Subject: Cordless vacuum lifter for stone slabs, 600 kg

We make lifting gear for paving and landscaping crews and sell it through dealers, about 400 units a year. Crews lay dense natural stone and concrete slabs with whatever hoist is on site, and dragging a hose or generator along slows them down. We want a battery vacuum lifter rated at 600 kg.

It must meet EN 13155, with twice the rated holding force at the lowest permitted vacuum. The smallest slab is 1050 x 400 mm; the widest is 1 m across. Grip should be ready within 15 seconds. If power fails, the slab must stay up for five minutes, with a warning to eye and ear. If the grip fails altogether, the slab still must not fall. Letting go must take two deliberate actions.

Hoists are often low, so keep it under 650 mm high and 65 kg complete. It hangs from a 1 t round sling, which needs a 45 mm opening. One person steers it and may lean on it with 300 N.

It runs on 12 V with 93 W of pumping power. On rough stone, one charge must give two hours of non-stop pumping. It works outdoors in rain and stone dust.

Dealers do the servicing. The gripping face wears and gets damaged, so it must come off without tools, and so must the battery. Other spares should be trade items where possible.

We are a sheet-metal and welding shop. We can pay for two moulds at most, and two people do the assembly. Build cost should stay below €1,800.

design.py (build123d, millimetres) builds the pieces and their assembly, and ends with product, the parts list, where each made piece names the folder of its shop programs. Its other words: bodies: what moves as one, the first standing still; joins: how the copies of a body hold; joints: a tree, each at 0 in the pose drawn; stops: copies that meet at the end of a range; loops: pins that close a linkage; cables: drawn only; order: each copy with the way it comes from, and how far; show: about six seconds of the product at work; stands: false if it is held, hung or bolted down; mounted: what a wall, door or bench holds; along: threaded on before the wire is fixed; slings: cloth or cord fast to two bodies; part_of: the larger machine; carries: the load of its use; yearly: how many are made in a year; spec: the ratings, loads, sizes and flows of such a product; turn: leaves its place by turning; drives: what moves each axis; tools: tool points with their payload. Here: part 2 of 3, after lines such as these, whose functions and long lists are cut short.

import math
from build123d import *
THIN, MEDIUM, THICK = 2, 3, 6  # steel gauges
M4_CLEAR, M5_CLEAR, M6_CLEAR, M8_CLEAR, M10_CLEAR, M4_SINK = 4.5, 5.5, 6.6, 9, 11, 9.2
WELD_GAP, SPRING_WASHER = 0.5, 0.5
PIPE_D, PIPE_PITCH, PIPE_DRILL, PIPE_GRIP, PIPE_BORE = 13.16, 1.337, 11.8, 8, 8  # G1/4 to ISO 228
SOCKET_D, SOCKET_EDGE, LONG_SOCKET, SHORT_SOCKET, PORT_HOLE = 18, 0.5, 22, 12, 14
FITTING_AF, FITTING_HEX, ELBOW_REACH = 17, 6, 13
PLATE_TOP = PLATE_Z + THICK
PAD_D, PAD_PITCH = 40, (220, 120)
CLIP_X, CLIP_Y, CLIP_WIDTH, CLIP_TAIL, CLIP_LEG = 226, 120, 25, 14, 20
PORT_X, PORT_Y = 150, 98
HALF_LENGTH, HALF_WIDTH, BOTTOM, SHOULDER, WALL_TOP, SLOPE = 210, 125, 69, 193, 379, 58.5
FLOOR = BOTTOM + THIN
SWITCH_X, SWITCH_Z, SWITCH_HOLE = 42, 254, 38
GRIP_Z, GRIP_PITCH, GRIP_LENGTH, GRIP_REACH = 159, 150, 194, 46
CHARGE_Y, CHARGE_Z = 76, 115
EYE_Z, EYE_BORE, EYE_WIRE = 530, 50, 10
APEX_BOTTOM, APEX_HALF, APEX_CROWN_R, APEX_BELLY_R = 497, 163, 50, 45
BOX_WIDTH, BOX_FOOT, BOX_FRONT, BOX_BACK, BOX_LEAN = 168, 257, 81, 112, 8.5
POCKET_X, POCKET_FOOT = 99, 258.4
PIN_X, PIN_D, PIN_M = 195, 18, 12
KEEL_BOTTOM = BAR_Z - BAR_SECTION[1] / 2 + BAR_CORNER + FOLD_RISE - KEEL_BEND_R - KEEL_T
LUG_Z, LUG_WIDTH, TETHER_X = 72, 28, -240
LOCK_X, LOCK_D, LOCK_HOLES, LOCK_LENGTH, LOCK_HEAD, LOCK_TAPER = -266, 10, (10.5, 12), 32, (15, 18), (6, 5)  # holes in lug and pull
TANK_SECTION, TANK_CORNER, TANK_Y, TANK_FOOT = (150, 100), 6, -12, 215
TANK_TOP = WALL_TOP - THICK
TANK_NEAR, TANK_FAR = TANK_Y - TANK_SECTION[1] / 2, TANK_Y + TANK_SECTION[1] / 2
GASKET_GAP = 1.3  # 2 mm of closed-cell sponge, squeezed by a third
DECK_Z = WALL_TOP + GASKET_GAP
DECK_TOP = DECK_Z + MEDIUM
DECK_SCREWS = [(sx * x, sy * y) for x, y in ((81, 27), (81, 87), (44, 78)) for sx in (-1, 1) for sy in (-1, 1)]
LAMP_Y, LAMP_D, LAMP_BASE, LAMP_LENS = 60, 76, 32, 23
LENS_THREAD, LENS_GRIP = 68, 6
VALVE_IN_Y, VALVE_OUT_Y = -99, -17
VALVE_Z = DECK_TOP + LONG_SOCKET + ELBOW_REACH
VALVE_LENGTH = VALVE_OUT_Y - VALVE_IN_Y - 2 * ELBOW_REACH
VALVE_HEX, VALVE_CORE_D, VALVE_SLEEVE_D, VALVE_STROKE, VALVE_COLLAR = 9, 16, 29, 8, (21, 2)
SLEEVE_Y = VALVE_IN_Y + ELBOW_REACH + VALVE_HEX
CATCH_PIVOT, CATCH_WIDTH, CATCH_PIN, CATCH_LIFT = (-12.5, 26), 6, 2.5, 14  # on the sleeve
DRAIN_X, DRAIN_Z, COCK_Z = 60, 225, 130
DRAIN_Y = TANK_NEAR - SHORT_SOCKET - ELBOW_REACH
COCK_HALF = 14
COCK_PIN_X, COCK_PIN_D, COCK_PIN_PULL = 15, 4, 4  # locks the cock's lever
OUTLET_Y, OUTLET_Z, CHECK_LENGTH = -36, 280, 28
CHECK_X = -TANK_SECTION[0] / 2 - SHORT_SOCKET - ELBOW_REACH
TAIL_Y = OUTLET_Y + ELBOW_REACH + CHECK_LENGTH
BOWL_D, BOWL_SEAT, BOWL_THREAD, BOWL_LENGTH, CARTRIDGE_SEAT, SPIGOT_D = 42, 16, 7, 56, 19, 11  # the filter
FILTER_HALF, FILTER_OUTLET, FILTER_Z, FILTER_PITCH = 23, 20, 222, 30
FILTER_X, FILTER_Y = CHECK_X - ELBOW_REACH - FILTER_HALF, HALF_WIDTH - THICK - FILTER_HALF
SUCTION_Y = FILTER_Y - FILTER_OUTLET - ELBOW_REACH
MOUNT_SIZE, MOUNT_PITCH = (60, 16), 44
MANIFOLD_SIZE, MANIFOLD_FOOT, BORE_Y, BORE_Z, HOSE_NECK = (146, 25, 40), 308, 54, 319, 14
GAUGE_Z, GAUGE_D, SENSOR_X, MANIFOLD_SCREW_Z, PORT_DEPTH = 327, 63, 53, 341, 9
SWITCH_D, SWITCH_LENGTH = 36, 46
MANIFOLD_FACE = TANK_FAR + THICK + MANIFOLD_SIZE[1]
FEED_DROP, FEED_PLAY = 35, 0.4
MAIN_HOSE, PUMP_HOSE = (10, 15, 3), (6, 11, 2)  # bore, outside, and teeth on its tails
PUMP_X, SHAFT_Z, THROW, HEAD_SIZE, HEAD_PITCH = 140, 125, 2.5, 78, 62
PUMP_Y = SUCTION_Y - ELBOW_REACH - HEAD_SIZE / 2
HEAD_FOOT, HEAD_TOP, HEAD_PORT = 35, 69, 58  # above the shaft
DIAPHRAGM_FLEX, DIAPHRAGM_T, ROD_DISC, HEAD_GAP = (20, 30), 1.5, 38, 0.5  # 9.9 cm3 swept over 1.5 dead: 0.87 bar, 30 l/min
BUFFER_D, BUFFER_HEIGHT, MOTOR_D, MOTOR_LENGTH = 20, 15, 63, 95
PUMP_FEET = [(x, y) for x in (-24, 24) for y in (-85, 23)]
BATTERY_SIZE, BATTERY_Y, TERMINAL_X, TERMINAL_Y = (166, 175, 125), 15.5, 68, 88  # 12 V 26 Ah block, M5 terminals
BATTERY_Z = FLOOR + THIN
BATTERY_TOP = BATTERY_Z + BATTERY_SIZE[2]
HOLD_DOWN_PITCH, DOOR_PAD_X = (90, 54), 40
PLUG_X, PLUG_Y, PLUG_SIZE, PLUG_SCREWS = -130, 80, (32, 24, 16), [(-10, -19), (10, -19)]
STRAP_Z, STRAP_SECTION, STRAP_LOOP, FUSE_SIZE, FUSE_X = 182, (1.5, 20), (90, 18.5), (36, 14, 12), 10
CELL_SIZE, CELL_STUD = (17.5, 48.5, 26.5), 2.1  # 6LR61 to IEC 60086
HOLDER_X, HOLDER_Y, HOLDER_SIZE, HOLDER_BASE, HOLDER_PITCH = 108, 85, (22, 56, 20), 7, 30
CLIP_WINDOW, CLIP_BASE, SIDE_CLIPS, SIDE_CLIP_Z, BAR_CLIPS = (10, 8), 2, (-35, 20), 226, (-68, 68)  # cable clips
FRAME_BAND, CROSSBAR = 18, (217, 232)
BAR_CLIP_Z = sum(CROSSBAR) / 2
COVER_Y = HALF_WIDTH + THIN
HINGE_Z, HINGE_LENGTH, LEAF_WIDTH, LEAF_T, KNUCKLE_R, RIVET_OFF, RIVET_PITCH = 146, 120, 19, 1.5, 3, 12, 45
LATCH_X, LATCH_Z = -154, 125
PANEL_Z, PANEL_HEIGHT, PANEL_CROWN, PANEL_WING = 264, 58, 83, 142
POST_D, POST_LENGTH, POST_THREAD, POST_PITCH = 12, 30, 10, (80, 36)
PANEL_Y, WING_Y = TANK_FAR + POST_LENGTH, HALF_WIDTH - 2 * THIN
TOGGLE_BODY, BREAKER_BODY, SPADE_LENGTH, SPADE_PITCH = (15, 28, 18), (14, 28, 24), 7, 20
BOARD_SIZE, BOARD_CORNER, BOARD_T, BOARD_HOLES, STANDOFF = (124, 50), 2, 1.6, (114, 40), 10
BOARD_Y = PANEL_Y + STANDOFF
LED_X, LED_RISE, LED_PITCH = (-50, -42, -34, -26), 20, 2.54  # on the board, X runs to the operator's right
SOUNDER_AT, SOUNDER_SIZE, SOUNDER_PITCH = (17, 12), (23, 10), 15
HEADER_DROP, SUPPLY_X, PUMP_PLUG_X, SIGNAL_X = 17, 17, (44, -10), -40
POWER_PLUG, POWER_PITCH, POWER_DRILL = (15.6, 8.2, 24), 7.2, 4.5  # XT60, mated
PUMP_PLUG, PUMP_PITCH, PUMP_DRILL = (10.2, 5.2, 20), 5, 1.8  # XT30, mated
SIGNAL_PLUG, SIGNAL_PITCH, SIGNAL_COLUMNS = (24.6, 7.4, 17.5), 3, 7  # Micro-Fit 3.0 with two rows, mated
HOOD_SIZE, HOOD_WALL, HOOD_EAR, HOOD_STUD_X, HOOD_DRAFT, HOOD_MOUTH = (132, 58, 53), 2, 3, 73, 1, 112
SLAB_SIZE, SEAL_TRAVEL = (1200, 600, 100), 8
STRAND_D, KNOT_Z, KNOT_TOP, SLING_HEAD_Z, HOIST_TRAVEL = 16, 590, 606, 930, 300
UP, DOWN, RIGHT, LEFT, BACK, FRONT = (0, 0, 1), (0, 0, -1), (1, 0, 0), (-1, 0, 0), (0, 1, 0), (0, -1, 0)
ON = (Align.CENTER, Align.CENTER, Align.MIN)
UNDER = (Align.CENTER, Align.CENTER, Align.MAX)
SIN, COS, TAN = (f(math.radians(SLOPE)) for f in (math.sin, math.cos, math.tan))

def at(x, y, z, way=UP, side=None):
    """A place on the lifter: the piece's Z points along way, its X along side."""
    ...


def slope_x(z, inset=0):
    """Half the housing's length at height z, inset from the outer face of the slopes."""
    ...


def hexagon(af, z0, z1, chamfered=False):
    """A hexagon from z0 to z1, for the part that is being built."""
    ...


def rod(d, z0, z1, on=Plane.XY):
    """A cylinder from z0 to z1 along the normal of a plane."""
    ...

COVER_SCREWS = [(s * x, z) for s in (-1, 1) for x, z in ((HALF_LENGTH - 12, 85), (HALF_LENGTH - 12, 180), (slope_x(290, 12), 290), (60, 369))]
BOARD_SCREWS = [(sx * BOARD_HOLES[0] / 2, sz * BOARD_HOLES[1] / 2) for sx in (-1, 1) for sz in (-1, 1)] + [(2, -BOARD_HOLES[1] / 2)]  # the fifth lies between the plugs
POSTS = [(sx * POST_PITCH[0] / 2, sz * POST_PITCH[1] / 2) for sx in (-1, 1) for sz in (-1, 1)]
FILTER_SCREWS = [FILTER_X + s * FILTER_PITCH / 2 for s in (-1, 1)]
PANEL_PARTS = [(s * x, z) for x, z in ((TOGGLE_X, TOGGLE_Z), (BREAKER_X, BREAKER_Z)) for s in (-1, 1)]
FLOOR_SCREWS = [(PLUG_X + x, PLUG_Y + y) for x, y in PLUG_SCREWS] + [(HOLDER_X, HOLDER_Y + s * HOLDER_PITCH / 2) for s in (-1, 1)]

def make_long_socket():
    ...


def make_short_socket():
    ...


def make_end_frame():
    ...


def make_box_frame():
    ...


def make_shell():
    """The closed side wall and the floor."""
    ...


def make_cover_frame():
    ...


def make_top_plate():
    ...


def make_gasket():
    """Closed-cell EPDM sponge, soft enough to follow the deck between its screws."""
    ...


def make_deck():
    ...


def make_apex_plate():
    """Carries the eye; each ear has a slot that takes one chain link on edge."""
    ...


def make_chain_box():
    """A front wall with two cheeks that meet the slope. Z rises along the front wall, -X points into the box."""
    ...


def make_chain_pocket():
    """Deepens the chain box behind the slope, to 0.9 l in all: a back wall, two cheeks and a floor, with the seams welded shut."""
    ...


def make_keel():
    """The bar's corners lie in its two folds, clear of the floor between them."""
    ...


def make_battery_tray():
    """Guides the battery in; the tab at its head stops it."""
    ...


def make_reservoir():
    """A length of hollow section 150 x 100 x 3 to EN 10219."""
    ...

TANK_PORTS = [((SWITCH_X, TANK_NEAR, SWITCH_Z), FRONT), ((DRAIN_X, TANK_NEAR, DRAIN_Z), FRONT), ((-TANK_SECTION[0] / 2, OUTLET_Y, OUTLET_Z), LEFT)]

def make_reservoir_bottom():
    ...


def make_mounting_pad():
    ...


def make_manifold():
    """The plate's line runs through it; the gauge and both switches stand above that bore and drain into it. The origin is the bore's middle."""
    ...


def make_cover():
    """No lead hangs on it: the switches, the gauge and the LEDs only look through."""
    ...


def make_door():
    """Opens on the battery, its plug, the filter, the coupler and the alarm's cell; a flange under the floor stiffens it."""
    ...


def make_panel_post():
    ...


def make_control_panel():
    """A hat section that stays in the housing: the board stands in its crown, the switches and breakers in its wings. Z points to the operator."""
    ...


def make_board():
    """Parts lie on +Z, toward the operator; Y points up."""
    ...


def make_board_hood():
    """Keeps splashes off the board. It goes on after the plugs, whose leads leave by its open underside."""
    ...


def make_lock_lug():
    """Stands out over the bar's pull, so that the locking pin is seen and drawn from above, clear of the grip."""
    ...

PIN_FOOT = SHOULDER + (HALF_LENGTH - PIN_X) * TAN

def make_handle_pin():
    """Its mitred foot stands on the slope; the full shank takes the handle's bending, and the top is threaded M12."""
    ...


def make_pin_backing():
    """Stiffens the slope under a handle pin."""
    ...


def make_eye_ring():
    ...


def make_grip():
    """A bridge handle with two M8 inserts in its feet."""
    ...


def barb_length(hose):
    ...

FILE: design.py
def barb(hose, start, on=Plane.XY):
    """A hose tail with teeth that stretch the hose."""
    r, end = hose[0] / 2, start + barb_length(hose)
    teeth = [p for k in range(hose[2]) for p in ((r - 0.5, start + 7 + 5 * k), (r + 0.3, start + 7 + 5 * k))]
    with BuildPart(mode=Mode.PRIVATE) as part:
        with BuildSketch(Plane.XZ):
            Polygon((0, start), (r, start), (r, start + 5), *teeth, (r - 0.5, end), (0, end), align=None)
        revolve()
    return on.location * part.part


def male_end(length=PIPE_GRIP):
    """Thread under z = 0, hexagon above it."""
    return [rod(PIPE_D, -length, 0), hexagon(FITTING_AF, 0, FITTING_HEX)]


def make_elbow():
    """A swivel elbow with its legs along -Z and +X."""
    with BuildPart() as part:
        Sphere(7.4, rotation=(90, 0, 45))
        for way in (DOWN, RIGHT):
            leg = Plane((0, 0, 0), z_dir=way)
            add([rod(12, 0, ELBOW_REACH, leg), leg.location * hexagon(14, ELBOW_REACH - 4, ELBOW_REACH), rod(PIPE_D, ELBOW_REACH, ELBOW_REACH + PIPE_GRIP, leg)])
        for way in (DOWN, RIGHT):
            add(rod(PIPE_BORE - 0.2 * (way == DOWN), -PIPE_BORE / 2, ELBOW_REACH + PIPE_GRIP, Plane((0, 0, 0), z_dir=way)), mode=Mode.SUBTRACT)
    return part.part


def barbed_fitting(hose, neck, ways, thread=PIPE_GRIP):
    """A stem of that length with a tail toward each of the ways."""
    bore = hose[0] - 2
    with BuildPart() as part:
        add(male_end(thread))
        add(rod(15, FITTING_HEX, neck + 7.5))
        chamfer(part.edges().sort_by(Axis.Z)[-1], 1.5)
        for way in ways:
            add([rod(hose[0] + 2, 0, 8, Plane((0, 0, neck), z_dir=way)), barb(hose, 8, Plane((0, 0, neck), z_dir=way))])
        add(rod(PIPE_BORE + 0.5, -thread, neck + 4.5), mode=Mode.SUBTRACT)
        for way in ways:
            add(rod(bore, 0, 8 + barb_length(hose), Plane((0, 0, neck), z_dir=way)), mode=Mode.SUBTRACT)
    return part.part


def make_feed_elbow():
    return barbed_fitting(MAIN_HOSE, FEED_DROP, [RIGHT], PIPE_GRIP + MEDIUM)


def make_feed_socket():
    """Screws onto the feed elbow from above and clamps the deck."""
    with BuildPart() as part:
        add([hexagon(FITTING_AF, 0, FITTING_HEX), rod(FITTING_AF - 0.5, FITTING_HEX, LONG_SOCKET)])
        chamfer(part.edges().sort_by(Axis.Z)[-1], SOCKET_EDGE)
        Hole(PIPE_D / 2)
    return part.part


def make_hose_elbow():
    return barbed_fitting(MAIN_HOSE, HOSE_NECK, [RIGHT])


def make_pump_elbow():
    return barbed_fitting(PUMP_HOSE, ELBOW_REACH, [RIGHT])


def make_tee():
    return barbed_fitting(PUMP_HOSE, ELBOW_REACH, [RIGHT, LEFT])


def make_hose_tail():
    with BuildPart() as part:
        add([*male_end(), barb(PUMP_HOSE, FITTING_HEX)])
        Hole(PUMP_HOSE[0] / 2 - 1)
    return part.part


def make_coupling_plug():
    with BuildPart() as part:
        add([*male_end(), rod(12, FITTING_HEX, 22)])
        chamfer(part.edges().sort_by(Axis.Z)[-1], 1)
        Hole(PIPE_BORE / 2)
    return part.part


COUPLER_LENGTH = 40


def make_coupler():
    with BuildPart() as part:
        add([rod(24, 0, 20), rod(20, 20, 30), hexagon(19, 30, COUPLER_LENGTH), barb(MAIN_HOSE, COUPLER_LENGTH)])
        add(rod(12, 0, 16), mode=Mode.SUBTRACT)
        Hole(PIPE_BORE / 2)
    return part.part


def make_strainer():
    with BuildPart() as part:
        add([rod(PIPE_D, -THICK - PIPE_GRIP, 0), hexagon(22, 0, 5)])
        add([rod(10, -THICK - PIPE_GRIP, 0), rod(18, 1, 4)], mode=Mode.SUBTRACT)
        add(rod(10, 0, 1), mode=Mode.SUBTRACT)
        with Locations((0, 0, 5)):
            with PolarLocations(0, 1):
                Hole(2, 2)
            with PolarLocations(6, 7):
                Hole(2, 2)
    return part.part


def make_check_valve():
    with BuildPart() as part:
        add(hexagon(FITTING_AF, 0, CHECK_LENGTH))
        add([rod(PIPE_D, 0, PORT_DEPTH), rod(PIPE_D, CHECK_LENGTH - PORT_DEPTH, CHECK_LENGTH)], mode=Mode.SUBTRACT)
        Hole(PIPE_BORE / 2)
    return part.part


def make_silencer():
    with BuildPart() as part:
        add(male_end())
        with Locations((0, 0, FITTING_HEX)):
            Cone(7, 5.5, 18, align=ON)
        add(rod(PIPE_BORE, -PIPE_GRIP, 21), mode=Mode.SUBTRACT)
    return part.part


def make_filter_head():
    """The bowl hangs along +Z. Air comes in at +X, passes round the cartridge and through it, and leaves at +Y; the face at -Y is screwed to the frame."""
    inlet, outlet = (Plane((0, 0, 0), z_dir=way) for way in (RIGHT, BACK))
    with BuildPart() as part:
        with Locations((0, FILTER_OUTLET, FILTER_Z - CROSSBAR[1])):
            Box(2 * FILTER_HALF, FILTER_HALF + FILTER_OUTLET, 21, align=(Align.CENTER, Align.MAX, Align.MIN))
        add(rod(2 * FILTER_HALF - 0.5, 11, BOWL_SEAT + BOWL_THREAD))
        add(rod(BOWL_D, BOWL_SEAT, BOWL_SEAT + BOWL_THREAD), mode=Mode.SUBTRACT)
        add([rod(SPIGOT_D + 2, BOWL_SEAT, CARTRIDGE_SEAT), rod(SPIGOT_D, CARTRIDGE_SEAT, CARTRIDGE_SEAT + 4)])
        add([rod(PIPE_D, face - PORT_DEPTH, face, port) for port, face in ((inlet, FILTER_HALF), (outlet, FILTER_OUTLET))], mode=Mode.SUBTRACT)
        add([rod(PIPE_BORE, 6, FILTER_HALF, inlet), rod(5, 0, BOWL_SEAT, Plane((9.5, 0, 0)))], mode=Mode.SUBTRACT)
        add([rod(PIPE_BORE, -PIPE_BORE / 2, FILTER_OUTLET, outlet), rod(7, 0, CARTRIDGE_SEAT + 4)], mode=Mode.SUBTRACT)
        add([rod(4, 0, 8, Plane(mouth, z_dir=BACK)) for mouth in FILTER_INSERTS], mode=Mode.SUBTRACT)
    return part.part


FILTER_INSERTS = [(x - FILTER_X, -FILTER_HALF, FILTER_Z - BAR_CLIP_Z) for x in FILTER_SCREWS]


def make_filter_cartridge():
    """Pleated paper between two caps."""
    length = BOWL_SEAT + BOWL_LENGTH - 3 - CARTRIDGE_SEAT
    with BuildPart() as part:
        add([rod(32, 0, 4), rod(32, length - 4, length)])
        with BuildSketch(Plane.XY.offset(4)):
            Polygon(*[Vector(10 + 5.5 * (k % 2), 0).rotate(Axis.Z, 10 * k) for k in range(36)], align=None)
        extrude(amount=length - 8)
        add([rod(SPIGOT_D, 0, 4), rod(17, 4, length - 4)], mode=Mode.SUBTRACT)
    return part.part


def make_filter_bowl():
    with BuildPart() as part:
        Cylinder(BOWL_D / 2, BOWL_LENGTH, align=ON)
        fillet(part.edges().sort_by(Axis.Z)[-1], 4)
        add(rod(BOWL_D - 5, 0, BOWL_LENGTH - 3), mode=Mode.SUBTRACT)
    return part.part


def make_valve_core():
    """A wall parts its two ends; the sleeve's groove bridges the cross holes on either side of it."""
    with BuildPart() as part:
        add([rod(VALVE_CORE_D, 0, VALVE_LENGTH), hexagon(FITTING_AF, 0, VALVE_HEX), hexagon(FITTING_AF, VALVE_LENGTH - VALVE_HEX, VALVE_LENGTH)])
        add([rod(VALVE_COLLAR[0], z, z + VALVE_COLLAR[1]) for z in (VALVE_HEX - VALVE_COLLAR[1], VALVE_LENGTH - VALVE_HEX)])
        add([rod(PIPE_D, 0, PORT_DEPTH - 0.5), rod(PIPE_D, VALVE_LENGTH - PORT_DEPTH + 0.5, VALVE_LENGTH)], mode=Mode.SUBTRACT)
        add([rod(10, 0, 18), rod(10, 21, VALVE_LENGTH)], mode=Mode.SUBTRACT)
        with Locations([Plane((0, 0, z), z_dir=way) for z in (14, 25) for way in (RIGHT, BACK)]):
            Hole(2.5)
    return part.part


def make_valve_sleeve():
    length = VALVE_LENGTH - 2 * VALVE_HEX - VALVE_STROKE
    with BuildPart() as part:
        Cylinder(VALVE_SLEEVE_D / 2, length, align=ON)
        chamfer(part.edges().filter_by(GeomType.CIRCLE), 2.5)
        add([rod(VALVE_CORE_D + 0.05, 0, length), rod(23, 2, 20)], mode=Mode.SUBTRACT)
        with Locations((CATCH_PIVOT[0] + 3, 0, CATCH_PIVOT[1] - 4.5)):  # the catch's slot and pin
            Box(10, CATCH_WIDTH + 0.2, length, align=(Align.MAX, Align.CENTER, Align.MIN), mode=Mode.SUBTRACT)
        add(rod(CATCH_PIN, -4, 4, Plane((CATCH_PIVOT[0], 0, CATCH_PIVOT[1]), z_dir=BACK)))
    return part.part


def make_valve_catch():
    """The release takes two actions: a sprung rocker whose nose butts on the core's collar until a finger presses its tail. The origin is its pin."""
    with BuildPart() as part:
        with BuildSketch(Plane.XZ):
            Polygon((4.2, 11.2), (-0.5, 11.2), (-6.5, -2), (-9.5, -16), (-6.5, -16), (-3.5, -3), (2.2, -2), (2.2, 4), align=None)
            Circle(CATCH_PIN / 2 + 0.03, mode=Mode.SUBTRACT)
        extrude(amount=CATCH_WIDTH / 2, both=True)
    return part.part


DRAIN_PIPE = DRAIN_Z - ELBOW_REACH - COCK_Z - COCK_HALF


def make_drain_pipe():
    with BuildPart() as part:
        add([rod(PIPE_D, -PIPE_GRIP, DRAIN_PIPE - 14), hexagon(FITTING_AF, DRAIN_PIPE - 14, DRAIN_PIPE)])
        add(rod(PIPE_D, DRAIN_PIPE - PORT_DEPTH, DRAIN_PIPE), mode=Mode.SUBTRACT)
        Hole(PIPE_BORE / 2)
    return part.part


def make_cock_body():
    with BuildPart() as part:
        add([hexagon(FITTING_AF, -7, COCK_HALF), rod(7, -17, -7)])
        Box(COCK_PIN_X + 4, FITTING_AF / 2, 9, align=(Align.MIN, Align.MAX, Align.CENTER))  # the ear that takes the lever's pin
        add(rod(COCK_PIN_D + 0.4, -1, 9, Plane((COCK_PIN_X, 0, 0), z_dir=FRONT)), mode=Mode.SUBTRACT)
        add([rod(PIPE_D, COCK_HALF - PORT_DEPTH + 0.5, COCK_HALF), rod(6.05, 0, 9, Plane.XZ)], mode=Mode.SUBTRACT)
        Sphere(5.05, rotation=(90, 0, 0), mode=Mode.SUBTRACT)
        Hole(2)
    return part.part


def make_cock_lever():
    """The ball, its stem along Z and the lever; drawn shut."""
    with BuildPart() as part:
        Sphere(5, rotation=(0, 0, 90))
        add([rod(6, 0, 8.7), rod(13, 8.7, 16)])
        with Locations((8, 0, 13)):
            Box(30, 9, 5)
        fillet(part.edges().filter_by(Axis.Z).group_by(Axis.X)[-1], 3)
        add(rod(4, -5, 5, Plane.YZ), mode=Mode.SUBTRACT)
        pin = Plane((COCK_PIN_X, 0, 0))
        add([rod(COCK_PIN_D + 0.05, 10, 16, pin), rod(6.4, 10, 9.7 + COCK_PIN_PULL, pin)], mode=Mode.SUBTRACT)
    return part.part


def make_cock_pin():
    """A spring on its collar holds its tip in the body's ear; the lever turns only while the knob is pulled."""
    with BuildPart() as part:
        add([rod(COCK_PIN_D, 5, 15.5), rod(6, 8.7, 9.7), rod(8, 15.5, 22)])
        chamfer(part.edges().sort_by(Axis.Z)[-1], 0.5)
    return part.part


def make_vacuum_switch():
    with BuildPart() as part:
        add([*male_end(), rod(SWITCH_D, FITTING_HEX, SWITCH_LENGTH)])
        chamfer(part.edges().sort_by(Axis.Z)[-1], 1)
        add([rod(4, -PIPE_GRIP, 10), rod(5, SWITCH_LENGTH - 10, SWITCH_LENGTH)], mode=Mode.SUBTRACT)
    return part.part


GAUGE_DEPTH = COVER_Y + 3 - MANIFOLD_FACE


def make_gauge_case():
    with BuildPart() as part:
        add([*male_end(), rod(12, FITTING_HEX, GAUGE_DEPTH - 28), rod(GAUGE_D, GAUGE_DEPTH - 28, GAUGE_DEPTH)])
        fillet(part.edges().sort_by(Axis.Z)[-1], 1.5)
        add([rod(GAUGE_D - 5, GAUGE_DEPTH - 8, GAUGE_DEPTH), rod(3, -PIPE_GRIP, 20)], mode=Mode.SUBTRACT)
    return part.part


def make_gauge_dial():
    """A tick for each 100 mbar, and a short one between."""
    with BuildPart() as part:
        Cylinder(GAUGE_D / 2 - 2.5, 2, align=ON)
        with BuildSketch(Plane.XY.offset(2)):
            for length, count, start in ((6, 11, -45), (3, 10, -31.5)):
                with PolarLocations(26, count, start, 27 * (count - 1), endpoint=True):
                    Rectangle(length, 0.8, align=(Align.MAX, Align.CENTER))
        extrude(amount=-0.4, mode=Mode.SUBTRACT)
        Hole(1.03)
    return part.part


def make_gauge_pointer():
    with BuildPart() as part:
        add([rod(2, 0.1, 2.4), rod(6, 2.4, 3.4)])
        with BuildSketch(Plane.XY.offset(2.4)):
            Polygon((-8, -1.5), (23, -0.4), (23, 0.4), (-8, 1.5), align=None)
        extrude(amount=0.6)
    return part.part


def make_gauge_glass():
    with BuildPart() as part:
        Cylinder(GAUGE_D / 2 - 2.5, 2, align=ON)
    return part.part


def hose(size, corners, radius):
    with BuildPart() as part:
        with BuildLine() as line:
            FilletPolyline(*corners, radius=radius)
        with BuildSketch(Plane(corners[0], z_dir=Vector(corners[1]) - Vector(corners[0]))):
            Circle(size[1] / 2)
            Circle(size[0] / 2, mode=Mode.SUBTRACT)
        sweep(path=line.wire())
    return part.part


FEED_Z = DECK_Z - FEED_DROP
HOSE_X = MANIFOLD_SIZE[0] / 2 + HOSE_NECK
COUPLER_Z = PLATE_TOP + LONG_SOCKET + FITTING_HEX + 1
INLET_Z = SHAFT_Z + HEAD_PORT
SLANT = math.sqrt(0.5)  # the elbows on the filter and on the right pump point up at 45 degrees


def make_valve_hose():
    return hose(MAIN_HOSE, [(-9, VALVE_IN_Y, FEED_Z), (-HOSE_X, VALVE_IN_Y, FEED_Z), (-HOSE_X, -10, BORE_Z), (-HOSE_X, BORE_Y - 9, BORE_Z)], 30)


def make_plate_hose():
    return hose(MAIN_HOSE, [(HOSE_X, BORE_Y, BORE_Z - 9), (HOSE_X, BORE_Y, 240), (PORT_X, BORE_Y, 240), (PORT_X, PORT_Y, 185), (PORT_X, PORT_Y, COUPLER_Z + COUPLER_LENGTH + 1)], 28)


def make_filter_hose():
    drop = OUTLET_Z - FILTER_Z
    return hose(PUMP_HOSE, [(CHECK_X, TAIL_Y + FITTING_HEX + 1, OUTLET_Z), (CHECK_X, FILTER_Y - drop, OUTLET_Z), (CHECK_X, FILTER_Y - 9 * SLANT, FILTER_Z + 9 * SLANT)], 24)


def make_pump_hose():
    turn = -PUMP_X - 45
    return hose(PUMP_HOSE, [(FILTER_X - 9, SUCTION_Y, FILTER_Z), (turn, SUCTION_Y, FILTER_Z), (turn, SUCTION_Y, INLET_Z), (-PUMP_X - 9, SUCTION_Y, INLET_Z)], 19)


def make_cross_hose():
    drop = FILTER_Z - INLET_Z
    return hose(PUMP_HOSE, [(FILTER_X + 9, SUCTION_Y, FILTER_Z), (PUMP_X - drop, SUCTION_Y, FILTER_Z), (PUMP_X - 9 * SLANT, SUCTION_Y, INLET_Z + 9 * SLANT)], 40)


def hose_clamp(size):
    """A one-ear clamp, pinched into the hose."""
    r = size[1] / 2 - 0.25
    with BuildPart() as part:
        Cylinder(r + 0.6, 7)
        with Locations((r + 1, 0)):
            Box(4, 5, 7)
        Hole(r)
    return part.part


def make_large_clamp():
    return hose_clamp(MAIN_HOSE)


def make_small_clamp():
    return hose_clamp(PUMP_HOSE)


# ---------------------------------------------------------------- bought: the pump, about its shaft along Y

ALONG_SHAFT = Plane((0, 0, 0), x_dir=RIGHT, z_dir=BACK)
FOOT_Z = FLOOR + BUFFER_HEIGHT - SHAFT_Z
HEAD_SCREWS = [(sx * HEAD_PITCH / 2, sy * HEAD_PITCH / 2) for sx in (-1, 1) for sy in (-1, 1)]


def make_pump_crankcase():
    with BuildPart() as part:
        with BuildSketch(Plane.XY.offset(FOOT_Z)):
            with Locations((0, 30)):
                RectangleRounded(70, 128, 6, align=(Align.CENTER, Align.MAX))
        extrude(amount=6.5)
        with BuildSketch(Plane.XY.offset(FOOT_Z)):
            RectangleRounded(70, 60, 6)
        extrude(amount=HEAD_FOOT - FOOT_Z)
        with BuildSketch(Plane.XY.offset(HEAD_FOOT)):
            RectangleRounded(HEAD_SIZE, HEAD_SIZE, 8)
        extrude(amount=-10)
        with BuildSketch(Plane.XY.offset(-31)):
            RectangleRounded(62, 52, 12)
        extrude(amount=HEAD_FOOT + 31, mode=Mode.SUBTRACT)
        add(rod(2 * DIAPHRAGM_FLEX[1] + 1, HEAD_FOOT - 7, HEAD_FOOT), mode=Mode.SUBTRACT)
        add([rod(10, -30, -20, ALONG_SHAFT), rod(MOTOR_D + 1, -HEAD_SIZE, -30, ALONG_SHAFT)], mode=Mode.SUBTRACT)
        with BuildSketch(ALONG_SHAFT.offset(30)):  # cooling slots
            with GridLocations(9, 0, 5, 1):
                SlotOverall(36, 5, rotation=90)
        extrude(amount=-6, mode=Mode.SUBTRACT)
        add([rod(6, FOOT_Z, FOOT_Z + 6.5, Plane((x, y, 0))) for x, y in PUMP_FEET], mode=Mode.SUBTRACT)
        add([rod(4, HEAD_FOOT - 9, HEAD_FOOT, Plane((x, y, 0))) for x, y in HEAD_SCREWS], mode=Mode.SUBTRACT)
    return part.part


def make_pump_motor():
    with BuildPart() as part:
        add(rod(MOTOR_D, -30 - MOTOR_LENGTH, -30, ALONG_SHAFT))
        fillet(part.edges().sort_by(Axis.Y)[0], 5)
        add(rod(22, -34 - MOTOR_LENGTH, -30 - MOTOR_LENGTH, ALONG_SHAFT))
        add([rod(42, -108, -46, ALONG_SHAFT), rod(8.05, -122, -30, ALONG_SHAFT)], mode=Mode.SUBTRACT)
    return part.part


def make_pump_rotor():
    """Armature, shaft, eccentric and counterweight; drawn at the top of the stroke."""
    with BuildPart() as part:
        add([rod(8, -121.9, 7, ALONG_SHAFT), rod(41, -95, -48, ALONG_SHAFT), rod(18, -106, -95, ALONG_SHAFT)])
        add([rod(17, -5, 5, ALONG_SHAFT.shift_origin((0, 0, THROW))), rod(21, -7, -5, ALONG_SHAFT.shift_origin((0, 0, THROW)))])
        add(rod(32, -14, -7, ALONG_SHAFT.shift_origin((0, 0, -2 * THROW))))
    return part.part


def bearing_ring(bore, outside):
    with BuildPart() as part:
        Cylinder(outside / 2, 10, align=ON)
        Hole(bore / 2)
    return part.part


def make_rod_bearing_inner():
    return bearing_ring(17, 23.3)


def make_rod_bearing_outer():
    return bearing_ring(23.4, 35)


def make_pump_rod():
    """About the eccentric; its disc carries the diaphragm."""
    with BuildPart() as part:
        add([rod(43, -5, 5, ALONG_SHAFT), rod(9, 19, HEAD_FOOT - 2), rod(ROD_DISC, HEAD_FOOT - 2, HEAD_FOOT)])
        add([rod(35, -5, 5, ALONG_SHAFT), rod(5, HEAD_FOOT - 11, HEAD_FOOT)], mode=Mode.SUBTRACT)
    return part.part


def make_pump_diaphragm():
    with BuildPart() as part:
        with BuildSketch(Plane.XZ):
            under = [(2.6, THROW), (DIAPHRAGM_FLEX[0], THROW), (DIAPHRAGM_FLEX[1], 0), (36, 0)]
            Polygon(*under, *[(r, z + DIAPHRAGM_T) for r, z in reversed(under)], align=None)
        revolve()
    return part.part


def make_diaphragm_plate():
    return make_washer(5.2, ROD_DISC, DIAPHRAGM_T)


def make_pump_head():
    """The chamber follows the diaphragm at the top of its stroke, and the two flap valves lie in its roof; inlet toward +Y, exhaust toward -Y."""
    roof, edge = THROW + 2 * DIAPHRAGM_T + HEAD_GAP, ROD_DISC / 2 + HEAD_GAP
    with BuildPart() as part:
        with BuildSketch(Plane.XY.offset(HEAD_FOOT)):
            RectangleRounded(HEAD_SIZE, HEAD_SIZE, 8)
        extrude(amount=HEAD_TOP - HEAD_FOOT)
        chamfer(part.edges().group_by(Axis.Z)[-1], 2)
        with BuildSketch(Plane.XZ):
            with Locations((0, HEAD_FOOT)):
                Polygon((0, 0), (36.25, 0), (36.25, DIAPHRAGM_T), (DIAPHRAGM_FLEX[1], DIAPHRAGM_T), (DIAPHRAGM_FLEX[1], DIAPHRAGM_T + HEAD_GAP),
                        (DIAPHRAGM_FLEX[0], roof - DIAPHRAGM_T), (edge, roof), (5.5, roof), (5.5, roof + 2.75), (0, roof + 2.75), align=None)
        revolve(mode=Mode.SUBTRACT)
        for way in (BACK, FRONT):
            port = Plane((0, 0, HEAD_PORT), z_dir=way)
            add([rod(PIPE_D, HEAD_SIZE / 2 - PORT_DEPTH, HEAD_SIZE / 2, port), rod(PIPE_BORE, 9, HEAD_SIZE / 2, port)], mode=Mode.SUBTRACT)
            add(rod(6, HEAD_FOOT, HEAD_PORT, Plane((0, 13 * way[1], 0))), mode=Mode.SUBTRACT)
        with Locations(HEAD_SCREWS):
            Hole(M4_CLEAR / 2)
    return part.part


def make_rubber_mount():
    with BuildPart() as part:
        add([rod(BUFFER_D, 0, BUFFER_HEIGHT), rod(6, BUFFER_HEIGHT, BUFFER_HEIGHT + 6)])
        add(rod(6, 0, 7), mode=Mode.SUBTRACT)
    return part.part


# ---------------------------------------------------------------- bought: electrics

def make_battery():
    length, width, height = BATTERY_SIZE
    with BuildPart() as part:
        with BuildSketch():
            RectangleRounded(length, width, 5)
        extrude(amount=height)
        chamfer(part.edges().group_by(Axis.Z)[0], 2.5)
        with BuildSketch(Plane.XY.offset(height - 18)):  # the lid's seam
            RectangleRounded(length, width, 5)
            offset(amount=-1, mode=Mode.SUBTRACT)
        extrude(amount=1.5, mode=Mode.SUBTRACT)
        with Locations([(s * TERMINAL_X, TERMINAL_Y - BATTERY_Y, height) for s in (-1, 1)]):
            Hole(5 / 2, 9)
    return part.part


def make_cable_lug():
    with BuildPart() as part:
        with BuildSketch():
            Circle(5)
            Rectangle(12, 5, align=(Align.MIN, Align.CENTER))
        extrude(amount=1)
        add(rod(5.6, 9, 19, Plane((0, 0, 2.9), z_dir=RIGHT)))
        add(rod(5.3, 0, 1), mode=Mode.SUBTRACT)
    return part.part


def make_terminal_boot():
    """Covers screw and lug, and grips the lug's barrel."""
    with BuildPart() as part:
        Cylinder(7.5, 8.5, align=ON)
        Box(21, 8.6, 7.5, align=(Align.MIN, Align.CENTER, Align.MIN))
        fillet(part.edges().group_by(Axis.Z)[-1], 0.8)
        Cylinder(6, 6.5, align=ON, mode=Mode.SUBTRACT)
        Box(21, 5.6, 5.7, align=(Align.MIN, Align.CENTER, Align.MIN), mode=Mode.SUBTRACT)
    return part.part


def make_alarm_cell():
    """It lies on edge, with its studs toward -Y."""
    width, length, height = CELL_SIZE
    with BuildPart() as part:
        with BuildSketch(Plane.XZ.offset(-length / 2)):
            RectangleRounded(width, height, 2, align=(Align.CENTER, Align.MIN))
        extrude(amount=length - CELL_STUD)
        add([rod(d, 0, length / 2, Plane((0, 0, height / 2 + s * 6.35), z_dir=FRONT)) for d, s in ((5.8, 1), (8.5, -1))])
    return part.part


def make_cell_holder():
    """Its cheeks grip the cell and its tall end carries the contacts; two M4 inserts hold it on the floor."""
    width, length, height = HOLDER_SIZE
    with BuildPart() as part:
        Box(*HOLDER_SIZE, align=ON)
        with Locations((0, -length / 2, 0)):
            Box(width, (length - CELL_SIZE[1]) / 2, HOLDER_BASE + CELL_SIZE[2], align=(Align.CENTER, Align.MIN, Align.MIN))
        with Locations((0, 0, HOLDER_BASE)):
            Box(*CELL_SIZE, align=ON, mode=Mode.SUBTRACT)
        with GridLocations(0, HOLDER_PITCH, 1, 2):
            Hole(4 / 2)
    return part.part


CONTACT_X = (-8, 8)


def make_battery_plug():
    """It stays live when it is pulled, so its contacts are sleeves sunk in the housing."""
    with BuildPart() as part:
        Box(*PLUG_SIZE, align=(Align.CENTER, Align.MIN, Align.MIN))
        chamfer(part.edges().filter_by(Axis.Y), 1.5)
        add([rod(5.1 + (x > 0), 0, 11, Plane((x, 0, PLUG_SIZE[2] / 2), z_dir=BACK)) for x in CONTACT_X], mode=Mode.SUBTRACT)
    return part.part


def make_battery_socket():
    """Keyed by its two sizes of pin; two M4 inserts hold it on the floor."""
    with BuildPart() as part:
        Box(*PLUG_SIZE, align=(Align.CENTER, Align.MAX, Align.MIN))
        add([rod(5 + (x > 0), 0, 10, Plane((x, 0, PLUG_SIZE[2] / 2), z_dir=BACK)) for x in CONTACT_X])
        add([rod(4, 0, 8, Plane((x, y, 0))) for x, y in PLUG_SCREWS], mode=Mode.SUBTRACT)
    return part.part


def make_battery_fuse():
    with BuildPart() as part:
        Box(*FUSE_SIZE, align=ON)
        fillet(part.edges().filter_by(Axis.X), 3)
    return part.part


def make_battery_strap():
    """Runs round the battery; fingers hook into the loop at the door."""
    t, (width, depth) = STRAP_SECTION[0], STRAP_LOOP
    with BuildPart() as part:
        with BuildSketch():
            RectangleRounded(BATTERY_SIZE[0] + 2 * t, BATTERY_SIZE[1] + 2 * t, 5 + t)
            with Locations((0, BATTERY_SIZE[1] / 2)):
                RectangleRounded(width + 2 * t, 2 * (depth + 2 * t), 15 + t)
            with Locations((0, BATTERY_SIZE[1] / 2 + t)):
                with BuildSketch(mode=Mode.PRIVATE) as loop:
                    RectangleRounded(width, 2 * depth, 15)
                    split(bisect_by=Plane.ZX)
                add(loop.sketch, mode=Mode.SUBTRACT)
            RectangleRounded(*BATTERY_SIZE[:2], 5, mode=Mode.SUBTRACT)
        extrude(amount=STRAP_SECTION[1] / 2, both=True)
    return part.part


def make_cable_clip():
    """The leads run along Y."""
    width, height = CLIP_WINDOW
    with BuildPart() as part:
        Box(width + 4, width + 4, CLIP_BASE, align=ON)
        Box(width + 3, 5, CLIP_BASE + height + 1.5, align=ON)
        with Locations((0, 0, CLIP_BASE)):
            Box(width, 5, height, align=ON, mode=Mode.SUBTRACT)
    return part.part


def make_lamp_base():
    with BuildPart() as part:
        Cone(LAMP_D / 2 - 3, LAMP_D / 2, LAMP_BASE, align=ON)
        with Locations((0, 0, LAMP_BASE)):  # a pad on each side, with two ribs under it
            Box(LAMP_D + 2, 22, LAMP_BASE / 2, align=UNDER)
        with GridLocations(0, 12, 1, 2):
            Box(LAMP_D - 1, 3, LAMP_BASE / 2, align=ON)
        add(rod(12, -13, 0))
        add(rod(LENS_THREAD, LAMP_BASE - LENS_GRIP - 1, LAMP_BASE), mode=Mode.SUBTRACT)
    return part.part


def make_lamp_lens():
    with BuildPart() as part:
        Cone(LAMP_D / 2 - 1, LAMP_D / 2 - 4, LAMP_LENS, align=ON)
        fillet(part.edges().sort_by(Axis.Z)[-1], 5)
        add([rod(LAMP_D - 1, 0, 3), rod(LENS_THREAD, -LENS_GRIP, 0)])
        add(rod(LENS_THREAD - 6, -LENS_GRIP, LAMP_LENS - 3), mode=Mode.SUBTRACT)
    return part.part


def make_charging_socket():
    with BuildPart() as part:
        add([rod(22, 0, 2), rod(16, -18, 8)])
        add([rod(2.5, 0, 8, Plane((x, 0, 0))) for x in (-3.5, 3.5)], mode=Mode.SUBTRACT)
    return part.part


def make_socket_cap():
    with BuildPart() as part:
        Cylinder(10, 11, align=ON)
        fillet(part.edges().sort_by(Axis.Z)[-1], 2)
        with PolarLocations(10, 10):
            Cylinder(1.2, 8.5, align=ON)
        add(rod(16, 0, 7), mode=Mode.SUBTRACT)
    return part.part


def make_vent_plug():
    with BuildPart() as part:
        add([hexagon(19, 0, 6), rod(16, -12, 0)])
        Hole(4)
    return part.part

def panel_body(size):
    """A part for a 12 mm panel hole: its body under z = 0, its bush above."""
    with BuildPart(mode=Mode.PRIVATE) as part:
        Box(*size, align=UNDER)
        add(rod(12, 0, 11))
        with Locations([(0, s * SPADE_PITCH / 2, -size[2]) for s in (-1, 1)]):
            Box(6.3, 0.8, SPADE_LENGTH, align=UNDER)
    return part.part


TOGGLE_PIVOT, TOGGLE_THROW = 8, 24


def make_toggle_switch():
    with BuildPart() as part:
        add(panel_body(TOGGLE_BODY))
        with Locations((0, 0, TOGGLE_PIVOT)):
            Sphere(3.55, mode=Mode.SUBTRACT)
        with Locations((0, 0, TOGGLE_PIVOT + 2)):
            Box(4.2, 6.5, 4, mode=Mode.SUBTRACT)
    return part.part


def make_toggle_lever():
    with BuildPart() as part:
        Sphere(3.5)
        Cone(1.5, 2.5, 16, align=ON)
        fillet(part.edges().sort_by(Axis.Z)[-1], 2)
    return part.part


def make_breaker():
    with BuildPart() as part:
        add([panel_body(BREAKER_BODY), rod(6, 11, 17)])
    return part.part


def make_led():
    """Its light guide ends flush with the cover."""
    with BuildPart() as part:
        add([rod(5.8, 0, 9), rod(5, 9, COVER_Y - BOARD_Y - BOARD_T)])
        fillet(part.edges().sort_by(Axis.Z)[-1], 1.5)
    return part.part


def make_sounder():
    with BuildPart() as part:
        Cylinder(SOUNDER_SIZE[0] / 2, SOUNDER_SIZE[1], align=ON)
        chamfer(part.edges().sort_by(Axis.Z)[-1], 1)
        with Locations((0, 0, SOUNDER_SIZE[1])):
            Hole(2, 3)
    return part.part


def keyed_plug(size):
    """A two-pole header with its plug in it; the bevelled side is minus."""
    with BuildPart() as part:
        Box(*size, align=ON)
        chamfer(part.edges().filter_by(Axis.Z).group_by(Axis.X)[0], size[1] / 4)
    return part.part


def make_power_plug():
    return keyed_plug(POWER_PLUG)


def make_pump_plug():
    return keyed_plug(PUMP_PLUG)


def make_signal_plug():
    """One header with its latched plug takes all the thin leads."""
    with BuildPart() as part:
        Box(*SIGNAL_PLUG, align=ON)
        with Locations((0, -SIGNAL_PLUG[1] / 2, SIGNAL_PLUG[2] - 1)):
            Box(4, 5, SIGNAL_PLUG[2] / 2, align=UNDER)
    return part.part


# ---------------------------------------------------------------- standard fasteners

def screw(d, length, head, socket_af=0, socket_depth=0):
    with BuildPart() as part:
        add(rod(d, -length, 0))
        chamfer(part.edges().sort_by(Axis.Z)[0], 0.1 * d)
        add(head)
        if socket_af:
            top = head.bounding_box().max.Z
            add(hexagon(socket_af, top - socket_depth, top), mode=Mode.SUBTRACT)
    return part.part


def dome(d, height, flat):
    with BuildPart(mode=Mode.PRIVATE) as part:
        with BuildSketch(Plane.XZ):
            with BuildLine():
                Polyline((flat / 2, height), (0, height), (0, 0), (d / 2, 0), (d / 2, 0.15 * height))
                RadiusArc((d / 2, 0.15 * height), (flat / 2, height), -0.55 * d)
            make_face()
        revolve()
    return part.part


def make_hex_bolt(d, length):
    af, height = {5: (8, 3.5), 10: (16, 6.4)}[d]
    return screw(d, length, hexagon(af, 0, height, chamfered=True))


def make_cap_screw(d, length):
    across, key = {4: (7, 3), 5: (8.5, 4), 8: (13, 6)}[d]
    return screw(d, length, rod(across, 0, d), key, d / 2)


def make_button_screw(d, length):
    across, height, key = {3: (5.7, 1.65, 2), 4: (7.6, 2.2, 2.5), 5: (9.5, 2.75, 3), 6: (10.5, 3.3, 4)}[d]
    return screw(d, length, dome(across, height, 1.3 * key), key, 0.6 * height)


def make_sunk_screw(d, length):
    """ISO 10642; the top of its head is at z = 0."""
    with BuildPart(mode=Mode.PRIVATE) as head:
        Cone(d / 2, 1.12 * d, 0.62 * d, align=UNDER)
    return screw(d, length, head.part, 0.625 * d, 0.375 * d)


def make_nut(d, af, height):
    with BuildPart() as part:
        add(hexagon(af, 0, height, chamfered=True))
        Hole(d / 2)
    return part.part


def make_washer(bore, outside, height):
    with BuildPart() as part:
        Cylinder(outside / 2, height, align=ON)
        Hole(bore / 2)
    return part.part


def make_rivet():
    grip = THIN + LEAF_T
    with BuildPart() as part:
        add([rod(4, -grip, 0), dome(7, 2.4, 1), Pos(0, 0, -grip) * Rot(180, 0, 0) * dome(7, 2.4, 1)])
    return part.part


def make_stud():
    with BuildPart() as part:
        Cylinder(2, 12, align=ON)
    return part.part


# ---------------------------------------------------------------- props

def make_slab():
    with BuildPart() as part:
        Box(*SLAB_SIZE, align=UNDER)
        chamfer(part.edges(), 4)
    return part.part


def make_sling_bight():
    """One side of the sling's turn through the eye, up into the knot."""
    low, high = EYE_Z + EYE_BORE / 2 - 1, EYE_Z + APEX_CROWN_R - 1
    reach = EYE_WIRE / 2 + STRAND_D * 0.4 + 1
    with BuildPart() as part:
        with BuildLine(Plane.XZ) as line:
            CenterArc((0, low + 2), reach + 1, -90, 90)
            Line((reach + 1, low + 2), (reach + 1, high + 2))
        with BuildSketch(Plane(line.wire() @ 0, x_dir=BACK, z_dir=RIGHT)):
            with GridLocations(STRAND_D * 0.6, 0, 3, 1):
                Circle(STRAND_D * 0.4)
        sweep(path=line.wire())
        with BuildSketch(Plane.XZ):
            Polygon((0, high + 2), (19, high + 2), (17, high + 5), (0, high + 5), align=None)
        revolve()
        with Locations((0, 0, KNOT_Z)):
            Sphere(8)
        split(bisect_by=Plane.YZ)
    return part.part


def make_sling_knot():
    with BuildPart() as part:
        with BuildSketch(Plane.XZ):
            with BuildLine():
                Spline((9, -4), (19, -2), (15, 4), (15, 10), (13, KNOT_TOP - KNOT_Z))
                Polyline((13, KNOT_TOP - KNOT_Z), (0, KNOT_TOP - KNOT_Z), (0, -4), (9, -4))
            make_face()
        revolve()
        Sphere(8.2, mode=Mode.SUBTRACT)
    return part.part


def make_sling_head():
    """The end of the sling that lies in the crane's hook."""
    with BuildPart() as part:
        with Locations((0, 0, 26)):
            Torus(18, STRAND_D / 2, rotation=(90, 0, 0))
        Cylinder(14, 12, align=ON)
    return part.part


PUMPS = (-PUMP_X, PUMP_X)

if __name__ == "__main__":
    lifter = at(0, 0, 0)
    pumps = [at(x, PUMP_Y, SHAFT_Z) for x in PUMPS]
    cranks = [pump * Pos(0, 0, THROW) for pump in pumps]
    ends = [at(s * HALF_LENGTH, 0, BOTTOM, side=(s, 0, 0)) for s in (1, -1)]
    clips = [(sx * CLIP_X, sy * CLIP_Y, (0, sy, 0)) for sx in (-1, 1) for sy in (-1, 1)]
    grip_screws = [end * Pos(-MEDIUM, s * GRIP_PITCH / 2, GRIP_Z - BOTTOM) * Rot(0, -90, 0) for end in ends for s in (-1, 1)]
    head_screws = [pump * Pos(x, y, HEAD_TOP) for pump in pumps for x, y in HEAD_SCREWS]
    feet = [(px + x, PUMP_Y + y) for px in PUMPS for x, y in PUMP_FEET]
    inlets = [at(x, SUCTION_Y - ELBOW_REACH, INLET_Z, BACK, side) for x, side in zip(PUMPS, (LEFT, (-SLANT, 0, SLANT)))]
    inlets.append(at(FILTER_X + FILTER_HALF, FILTER_Y, FILTER_Z, RIGHT, (0, -SLANT, SLANT)))
    air_filter = at(FILTER_X, FILTER_Y, FILTER_Z, DOWN)
    tee = at(FILTER_X, FILTER_Y - FILTER_OUTLET, FILTER_Z, FRONT)
    hose_tail = at(CHECK_X, TAIL_Y, OUTLET_Z, BACK, UP)
    switches = [at(SWITCH_X, TANK_NEAR - SHORT_SOCKET, SWITCH_Z, FRONT), *[at(s * SENSOR_X, MANIFOLD_FACE, GAUGE_Z, BACK) for s in (1, -1)]]
    gauge = at(0, MANIFOLD_FACE, GAUGE_Z, BACK, LEFT)
    sleeve = at(0, SLEEVE_Y, VALVE_Z, BACK)
    bushes = [at(x, WING_Y, z, BACK) for x, z in PANEL_PARTS]
    toggles, breakers = bushes[:2], bushes[2:]
    panel = at(0, PANEL_Y, PANEL_Z, BACK, LEFT)
    board = panel * Pos(0, 0, STANDOFF)
    latch = at(LATCH_X, COVER_Y, LATCH_Z, BACK)
    terminals = [at(s * TERMINAL_X, TERMINAL_Y, BATTERY_TOP, side=LEFT) for s in (-1, 1)]
    door_pads = [at(s * DOOR_PAD_X, HALF_WIDTH, BATTERY_Z + BATTERY_SIZE[2] / 2, FRONT) for s in (-1, 1)]
    pads = [lifter * place for place in GridLocations(*PAD_PITCH, 4, 2)]  # under the plate, over the battery and on the door
    pads += [at(0, TANK_Y, TANK_FOOT - MEDIUM, DOWN) * place for place in GridLocations(*HOLD_DOWN_PITCH, 2, 2)] + door_pads
    on_tail = lambda fitting, s, turn: fitting * Pos(17.5 * s, 0, ELBOW_REACH) * Rot(0, 90, 0) * Rot(0, 0, turn)
    small_clamps = [on_tail(tee, -1, 180), on_tail(tee, 1, 180), on_tail(inlets[0], 1, 180), on_tail(inlets[1], 1, 180), on_tail(inlets[2], 1, 0), hose_tail * Pos(0, 0, 15.5)]
    large_clamps = [at(-20, VALVE_IN_Y, FEED_Z, LEFT, DOWN), at(-HOSE_X, BORE_Y - 20, BORE_Z, FRONT, UP), at(HOSE_X, BORE_Y, BORE_Z - 20, DOWN, FRONT),
                    at(PORT_X, PORT_Y, COUPLER_Z + COUPLER_LENGTH + 12)]
    cable_clips = [at(s * TANK_SECTION[0] / 2, y, SIDE_CLIP_Z, (s, 0, 0), UP) for s in (-1, 1) for y in SIDE_CLIPS]
    cable_clips += [at(x, HALF_WIDTH - THICK, BAR_CLIP_Z, FRONT, UP) for x in BAR_CLIPS]
    lean = math.radians(BOX_LEAN)
    box_foot = (slope_x(BOX_FOOT) + THIN * math.cos(lean), 0, BOX_FOOT + THIN * math.sin(lean))

    assembly = Compound(children=[
        at(0, 0, BOTTOM) * make_shell(),  # Shell-1
        ends[0] * make_box_frame(),  # Box frame-1
        ends[1] * make_end_frame(),  # End frame-1
        at(0, HALF_WIDTH, BOTTOM, FRONT) * make_cover_frame(),  # Cover frame-1
        at(0, 0, TANK_TOP) * make_top_plate(),  # Top plate-1
        at(-THICK / 2, 0, EYE_Z, RIGHT) * make_apex_plate(),  # Apex plate-1
        at(0, 0, EYE_Z, RIGHT) * make_eye_ring(),  # Eye ring-1
        at(*box_foot) * Rot(0, -BOX_LEAN, 0) * make_chain_box(),  # Chain box-1
        at(POCKET_X, 0, POCKET_FOOT) * make_chain_pocket(),  # Chain pocket-1
        *[at(s * PIN_X, 0, PIN_FOOT, side=(s, 0, 0)) * make_handle_pin() for s in (1, -1)],  # Handle pin
        *[at(s * PIN_X, 0, PIN_FOOT, (-s * SIN, 0, -COS), BACK) * Pos(0, 0, MEDIUM) * make_pin_backing() for s in (1, -1)],  # Pin backing
        at(0, 0, KEEL_BOTTOM) * make_keel(),  # Keel-1
        at(LOCK_X, 0, LUG_Z) * make_lock_lug(),  # Lock lug-1
        at(0, 0, FLOOR) * make_battery_tray(),  # Battery tray-1
        at(0, TANK_Y, TANK_FOOT) * make_reservoir(),  # Reservoir-1
        at(0, TANK_Y, TANK_FOOT - MEDIUM) * make_reservoir_bottom(),  # Reservoir bottom-1
        *[at(*mouth, way) * make_short_socket() for mouth, way in TANK_PORTS],  # Short socket
        *[place * make_long_socket() for place in (at(0, VALVE_OUT_Y, DECK_TOP), at(PORT_X, PORT_Y, PLATE_TOP))],  # Long socket
        at(0, VALVE_IN_Y, DECK_TOP) * make_feed_socket(),  # Feed socket-1
        at(0, TANK_FAR, MANIFOLD_SCREW_Z, BACK) * make_mounting_pad(),  # Mounting pad-1
        *[panel * Pos(x, z, -POST_LENGTH) * make_panel_post() for x, z in POSTS],  # Panel post
        at(0, 0, WALL_TOP - (THIN - GASKET_GAP) / 2) * make_gasket(),  # Gasket-1
        at(0, 0, DECK_Z) * make_deck(),  # Deck-1
        *[at(x, y, DECK_TOP) * make_hex_bolt(5, 10) for x, y in DECK_SCREWS],  # Deck screw
        at(0, LAMP_Y, DECK_TOP) * make_lamp_base(),  # Lamp base-1
        at(0, LAMP_Y, DECK_TOP + LAMP_BASE) * make_lamp_lens(),  # Lamp lens-1
        *[place * make_nut(12, 18, 6) for place in (at(0, LAMP_Y, DECK_Z, DOWN), *[p * Pos(0, 0, THIN) for p in bushes])],  # Panel nut
        *[place * make_elbow() for place in (at(0, VALVE_IN_Y, VALVE_Z, side=BACK), at(0, VALVE_OUT_Y, VALVE_Z, side=FRONT), at(DRAIN_X, DRAIN_Y, DRAIN_Z, side=BACK), at(CHECK_X, OUTLET_Y, OUTLET_Z, LEFT))],  # Elbow
        at(0, VALVE_IN_Y + ELBOW_REACH, VALVE_Z, BACK) * make_valve_core(),  # Valve core-1
        sleeve * make_valve_sleeve(),  # Valve sleeve-1
        sleeve * Pos(CATCH_PIVOT[0], 0, CATCH_PIVOT[1]) * make_valve_catch(),  # Valve catch-1
        at(DRAIN_X, DRAIN_Y, COCK_Z + COCK_HALF) * make_drain_pipe(),  # Drain pipe-1
        at(DRAIN_X, DRAIN_Y, COCK_Z) * make_cock_body(),  # Cock body-1
        at(DRAIN_X, DRAIN_Y, COCK_Z, FRONT) * make_cock_lever(),  # Cock lever-1
        at(DRAIN_X + COCK_PIN_X, DRAIN_Y, COCK_Z, FRONT) * make_cock_pin(),  # Cock pin-1
        *[place * make_vacuum_switch() for place in switches],  # Vacuum switch
        *[place * Pos(0, 0, SWITCH_LENGTH + 1.5) * make_button_screw(5, 8) for place in switches],  # Setting screw
        air_filter * make_filter_head(),  # Filter head-1
        air_filter * Pos(0, 0, CARTRIDGE_SEAT) * make_filter_cartridge(),  # Filter cartridge-1
        air_filter * Pos(0, 0, BOWL_SEAT) * make_filter_bowl(),  # Filter bowl-1
        *[at(x, HALF_WIDTH, BAR_CLIP_Z, BACK) * make_sunk_screw(4, 12) for x in FILTER_SCREWS],  # Filter screw
        at(CHECK_X, OUTLET_Y + ELBOW_REACH, OUTLET_Z, BACK) * make_check_valve(),  # Check valve-1
        tee * make_tee(),  # Tee-1
        at(0, BORE_Y, BORE_Z) * make_manifold(),  # Manifold-1
        *[gauge * Pos(s * MOUNT_PITCH / 2, MANIFOLD_SCREW_Z - GAUGE_Z) * make_cap_screw(5, 30) for s in (-1, 1)],  # Manifold screw
        *[at(s * MANIFOLD_SIZE[0] / 2, BORE_Y, BORE_Z, (s, 0, 0), side) * make_hose_elbow() for s, side in ((-1, FRONT), (1, DOWN))],  # Hose elbow
        hose_tail * make_hose_tail(),  # Hose tail-1
        gauge * make_gauge_case(),  # Gauge case-1
        gauge * Pos(0, 0, GAUGE_DEPTH - 8) * make_gauge_dial(),  # Gauge dial-1
        gauge * Pos(0, 0, GAUGE_DEPTH - 8) * Rot(0, 0, 144) * make_gauge_pointer(),  # Gauge pointer-1
        gauge * Pos(0, 0, GAUGE_DEPTH - 3) * make_gauge_glass(),  # Gauge glass-1
        at(0, VALVE_IN_Y, DECK_Z, DOWN, LEFT) * make_feed_elbow(),  # Feed elbow-1
        lifter * make_valve_hose(),  # Valve hose-1
        lifter * make_plate_hose(),  # Plate hose-1
        lifter * make_filter_hose(),  # Filter hose-1
        lifter * make_pump_hose(),  # Pump hose-1
        lifter * make_cross_hose(),  # Cross hose-1
        *[place * make_large_clamp() for place in large_clamps],  # Large clamp
        *[place * make_small_clamp() for place in small_clamps],  # Small clamp
        at(PORT_X, PORT_Y, COUPLER_Z) * make_coupler(),  # Coupler-1
        *[pump * make_pump_crankcase() for pump in pumps],  # Pump crankcase
        *[pump * make_pump_motor() for pump in pumps],  # Pump motor
        *[pump * make_pump_rotor() for pump in pumps],  # Pump rotor
        *[crank * Pos(0, 5, 0) * Rot(90, 0, 0) * make_rod_bearing_inner() for crank in cranks],  # Rod bearing inner
        *[crank * Pos(0, 5, 0) * Rot(90, 0, 0) * make_rod_bearing_outer() for crank in cranks],  # Rod bearing outer
        *[crank * make_pump_rod() for crank in cranks],  # Pump rod
        *[pump * Pos(0, 0, HEAD_FOOT) * make_pump_diaphragm() for pump in pumps],  # Pump diaphragm
        *[crank * Pos(0, 0, HEAD_FOOT + DIAPHRAGM_T) * make_diaphragm_plate() for crank in cranks],  # Diaphragm plate
        *[crank * Pos(0, 0, HEAD_FOOT + 2 * DIAPHRAGM_T) * make_button_screw(5, 12) for crank in cranks],  # Diaphragm screw
        *[pump * make_pump_head() for pump in pumps],  # Pump head
        *[place * make_washer(4.3, 9, SPRING_WASHER) for place in head_screws],  # Lock washer
        *[place * Pos(0, 0, SPRING_WASHER) * make_cap_screw(4, 40) for place in head_screws],  # Head screw
        *[place * make_pump_elbow() for place in inlets],  # Pump elbow
        *[at(x, PUMP_Y - HEAD_SIZE / 2, INLET_Z, FRONT) * make_silencer() for x in PUMPS],  # Silencer
        *[at(x, y, FLOOR) * make_rubber_mount() for x, y in feet],  # Rubber mount
        *[at(x, y, BOTTOM, DOWN) * make_button_screw(6, 8) for x, y in feet],  # Mount screw
        *[place * make_cable_clip() for place in cable_clips],  # Cable clip
        at(PLUG_X, PLUG_Y, FLOOR) * make_battery_socket(),  # Battery socket-1
        at(HOLDER_X, HOLDER_Y, FLOOR) * make_cell_holder(),  # Cell holder-1
        at(HOLDER_X, HOLDER_Y, FLOOR + HOLDER_BASE) * make_alarm_cell(),  # Alarm cell-1
        *[at(x, y, BOTTOM, DOWN) * make_button_screw(4, 8) for x, y in FLOOR_SCREWS],  # Socket screw
        at(0, BATTERY_Y, BATTERY_Z) * make_battery(),  # Battery-1
        at(0, BATTERY_Y, STRAP_Z) * make_battery_strap(),  # Battery strap-1
        at(PLUG_X, PLUG_Y, FLOOR) * make_battery_plug(),  # Battery plug-1
        at(FUSE_X, TERMINAL_Y, BATTERY_TOP) * make_battery_fuse(),  # Battery fuse-1
        *[place * make_cable_lug() for place in terminals],  # Cable lug
        *[place * Pos(0, 0, 1) * make_washer(5.3, 10, SPRING_WASHER) for place in terminals],  # Terminal washer
        *[place * Pos(0, 0, 1 + SPRING_WASHER) * make_hex_bolt(5, 8) for place in terminals],  # Terminal screw
        terminals[0] * make_terminal_boot(),  # Minus boot-1
        terminals[1] * make_terminal_boot(),  # Plus boot-1
        *[end * Pos(0, 0, GRIP_Z - BOTTOM) * Location(Plane.YZ) * make_grip() for end in ends],  # Grip
        *[place * make_cap_screw(8, 16) for place in grip_screws],  # Grip screw
        at(HALF_LENGTH, CHARGE_Y, CHARGE_Z, RIGHT) * make_charging_socket(),  # Charging socket-1
        at(HALF_LENGTH + 2, CHARGE_Y, CHARGE_Z, RIGHT) * make_socket_cap(),  # Socket cap-1
        at(-HALF_LENGTH, -CHARGE_Y, CHARGE_Z, LEFT) * make_vent_plug(),  # Vent plug-1
        *[place * make_nut(16, 24, 8) for place in (at(HALF_LENGTH - MEDIUM, CHARGE_Y, CHARGE_Z, LEFT), at(MEDIUM - HALF_LENGTH, -CHARGE_Y, CHARGE_Z, RIGHT), at(LATCH_X, HALF_WIDTH, LATCH_Z, FRONT, UP))],  # Lock nut
        at(0, COVER_Y, BOTTOM, FRONT) * make_cover(),  # Cover-1
        *[at(x, COVER_Y, z, BACK) * make_button_screw(5, 8) for x, z in COVER_SCREWS],  # Cover screw
        panel * make_control_panel(),  # Control panel-1
        *[panel * Pos(x, z, THIN) * make_button_screw(5, 8) for x, z in POSTS],  # Panel screw
        *[place * make_toggle_switch() for place in toggles],  # Toggle switch
        *[place * Pos(0, 0, TOGGLE_PIVOT) * Rot(TOGGLE_THROW / 2, 0, 0) * make_toggle_lever() for place in toggles],  # Toggle lever
        *[place * make_breaker() for place in breakers],  # Breaker
        *[board * Pos(x, z, -STANDOFF) * make_washer(3, 4.2, STANDOFF) for x, z in BOARD_SCREWS],  # Standoff
        board * make_board(),  # Control board-1
        *[board * Pos(x, z, BOARD_T) * make_button_screw(3, 6) for x, z in BOARD_SCREWS],  # Board screw
        *[board * Pos(x, LED_RISE, BOARD_T) * make_led() for x in LED_X],  # Charge LED
        board * Pos(*SOUNDER_AT, BOARD_T) * make_sounder(),  # Sounder-1
        board * Pos(SUPPLY_X, -HEADER_DROP, BOARD_T) * make_power_plug(),  # Power plug-1
        *[board * Pos(x, -HEADER_DROP, BOARD_T) * Rot(0, 0, turn) * make_pump_plug() for x, turn in zip(PUMP_PLUG_X, (0, 180))],  # Pump plug
        board * Pos(SIGNAL_X, -HEADER_DROP, BOARD_T) * make_signal_plug(),  # Signal plug-1
        panel * Pos(0, 0, THIN) * make_board_hood(),  # Board hood-1
        *[panel * Pos(s * HOOD_STUD_X, 0) * make_stud() for s in (-1, 1)],  # Hood stud
        *[panel * Pos(s * HOOD_STUD_X, 0, THIN + HOOD_EAR) * Rot(0, 0, 90) * make_nut(4, 7, 5) for s in (-1, 1)],  # Hood nut
        at(0, COVER_Y, BOTTOM, FRONT) * make_door(),  # Door-1
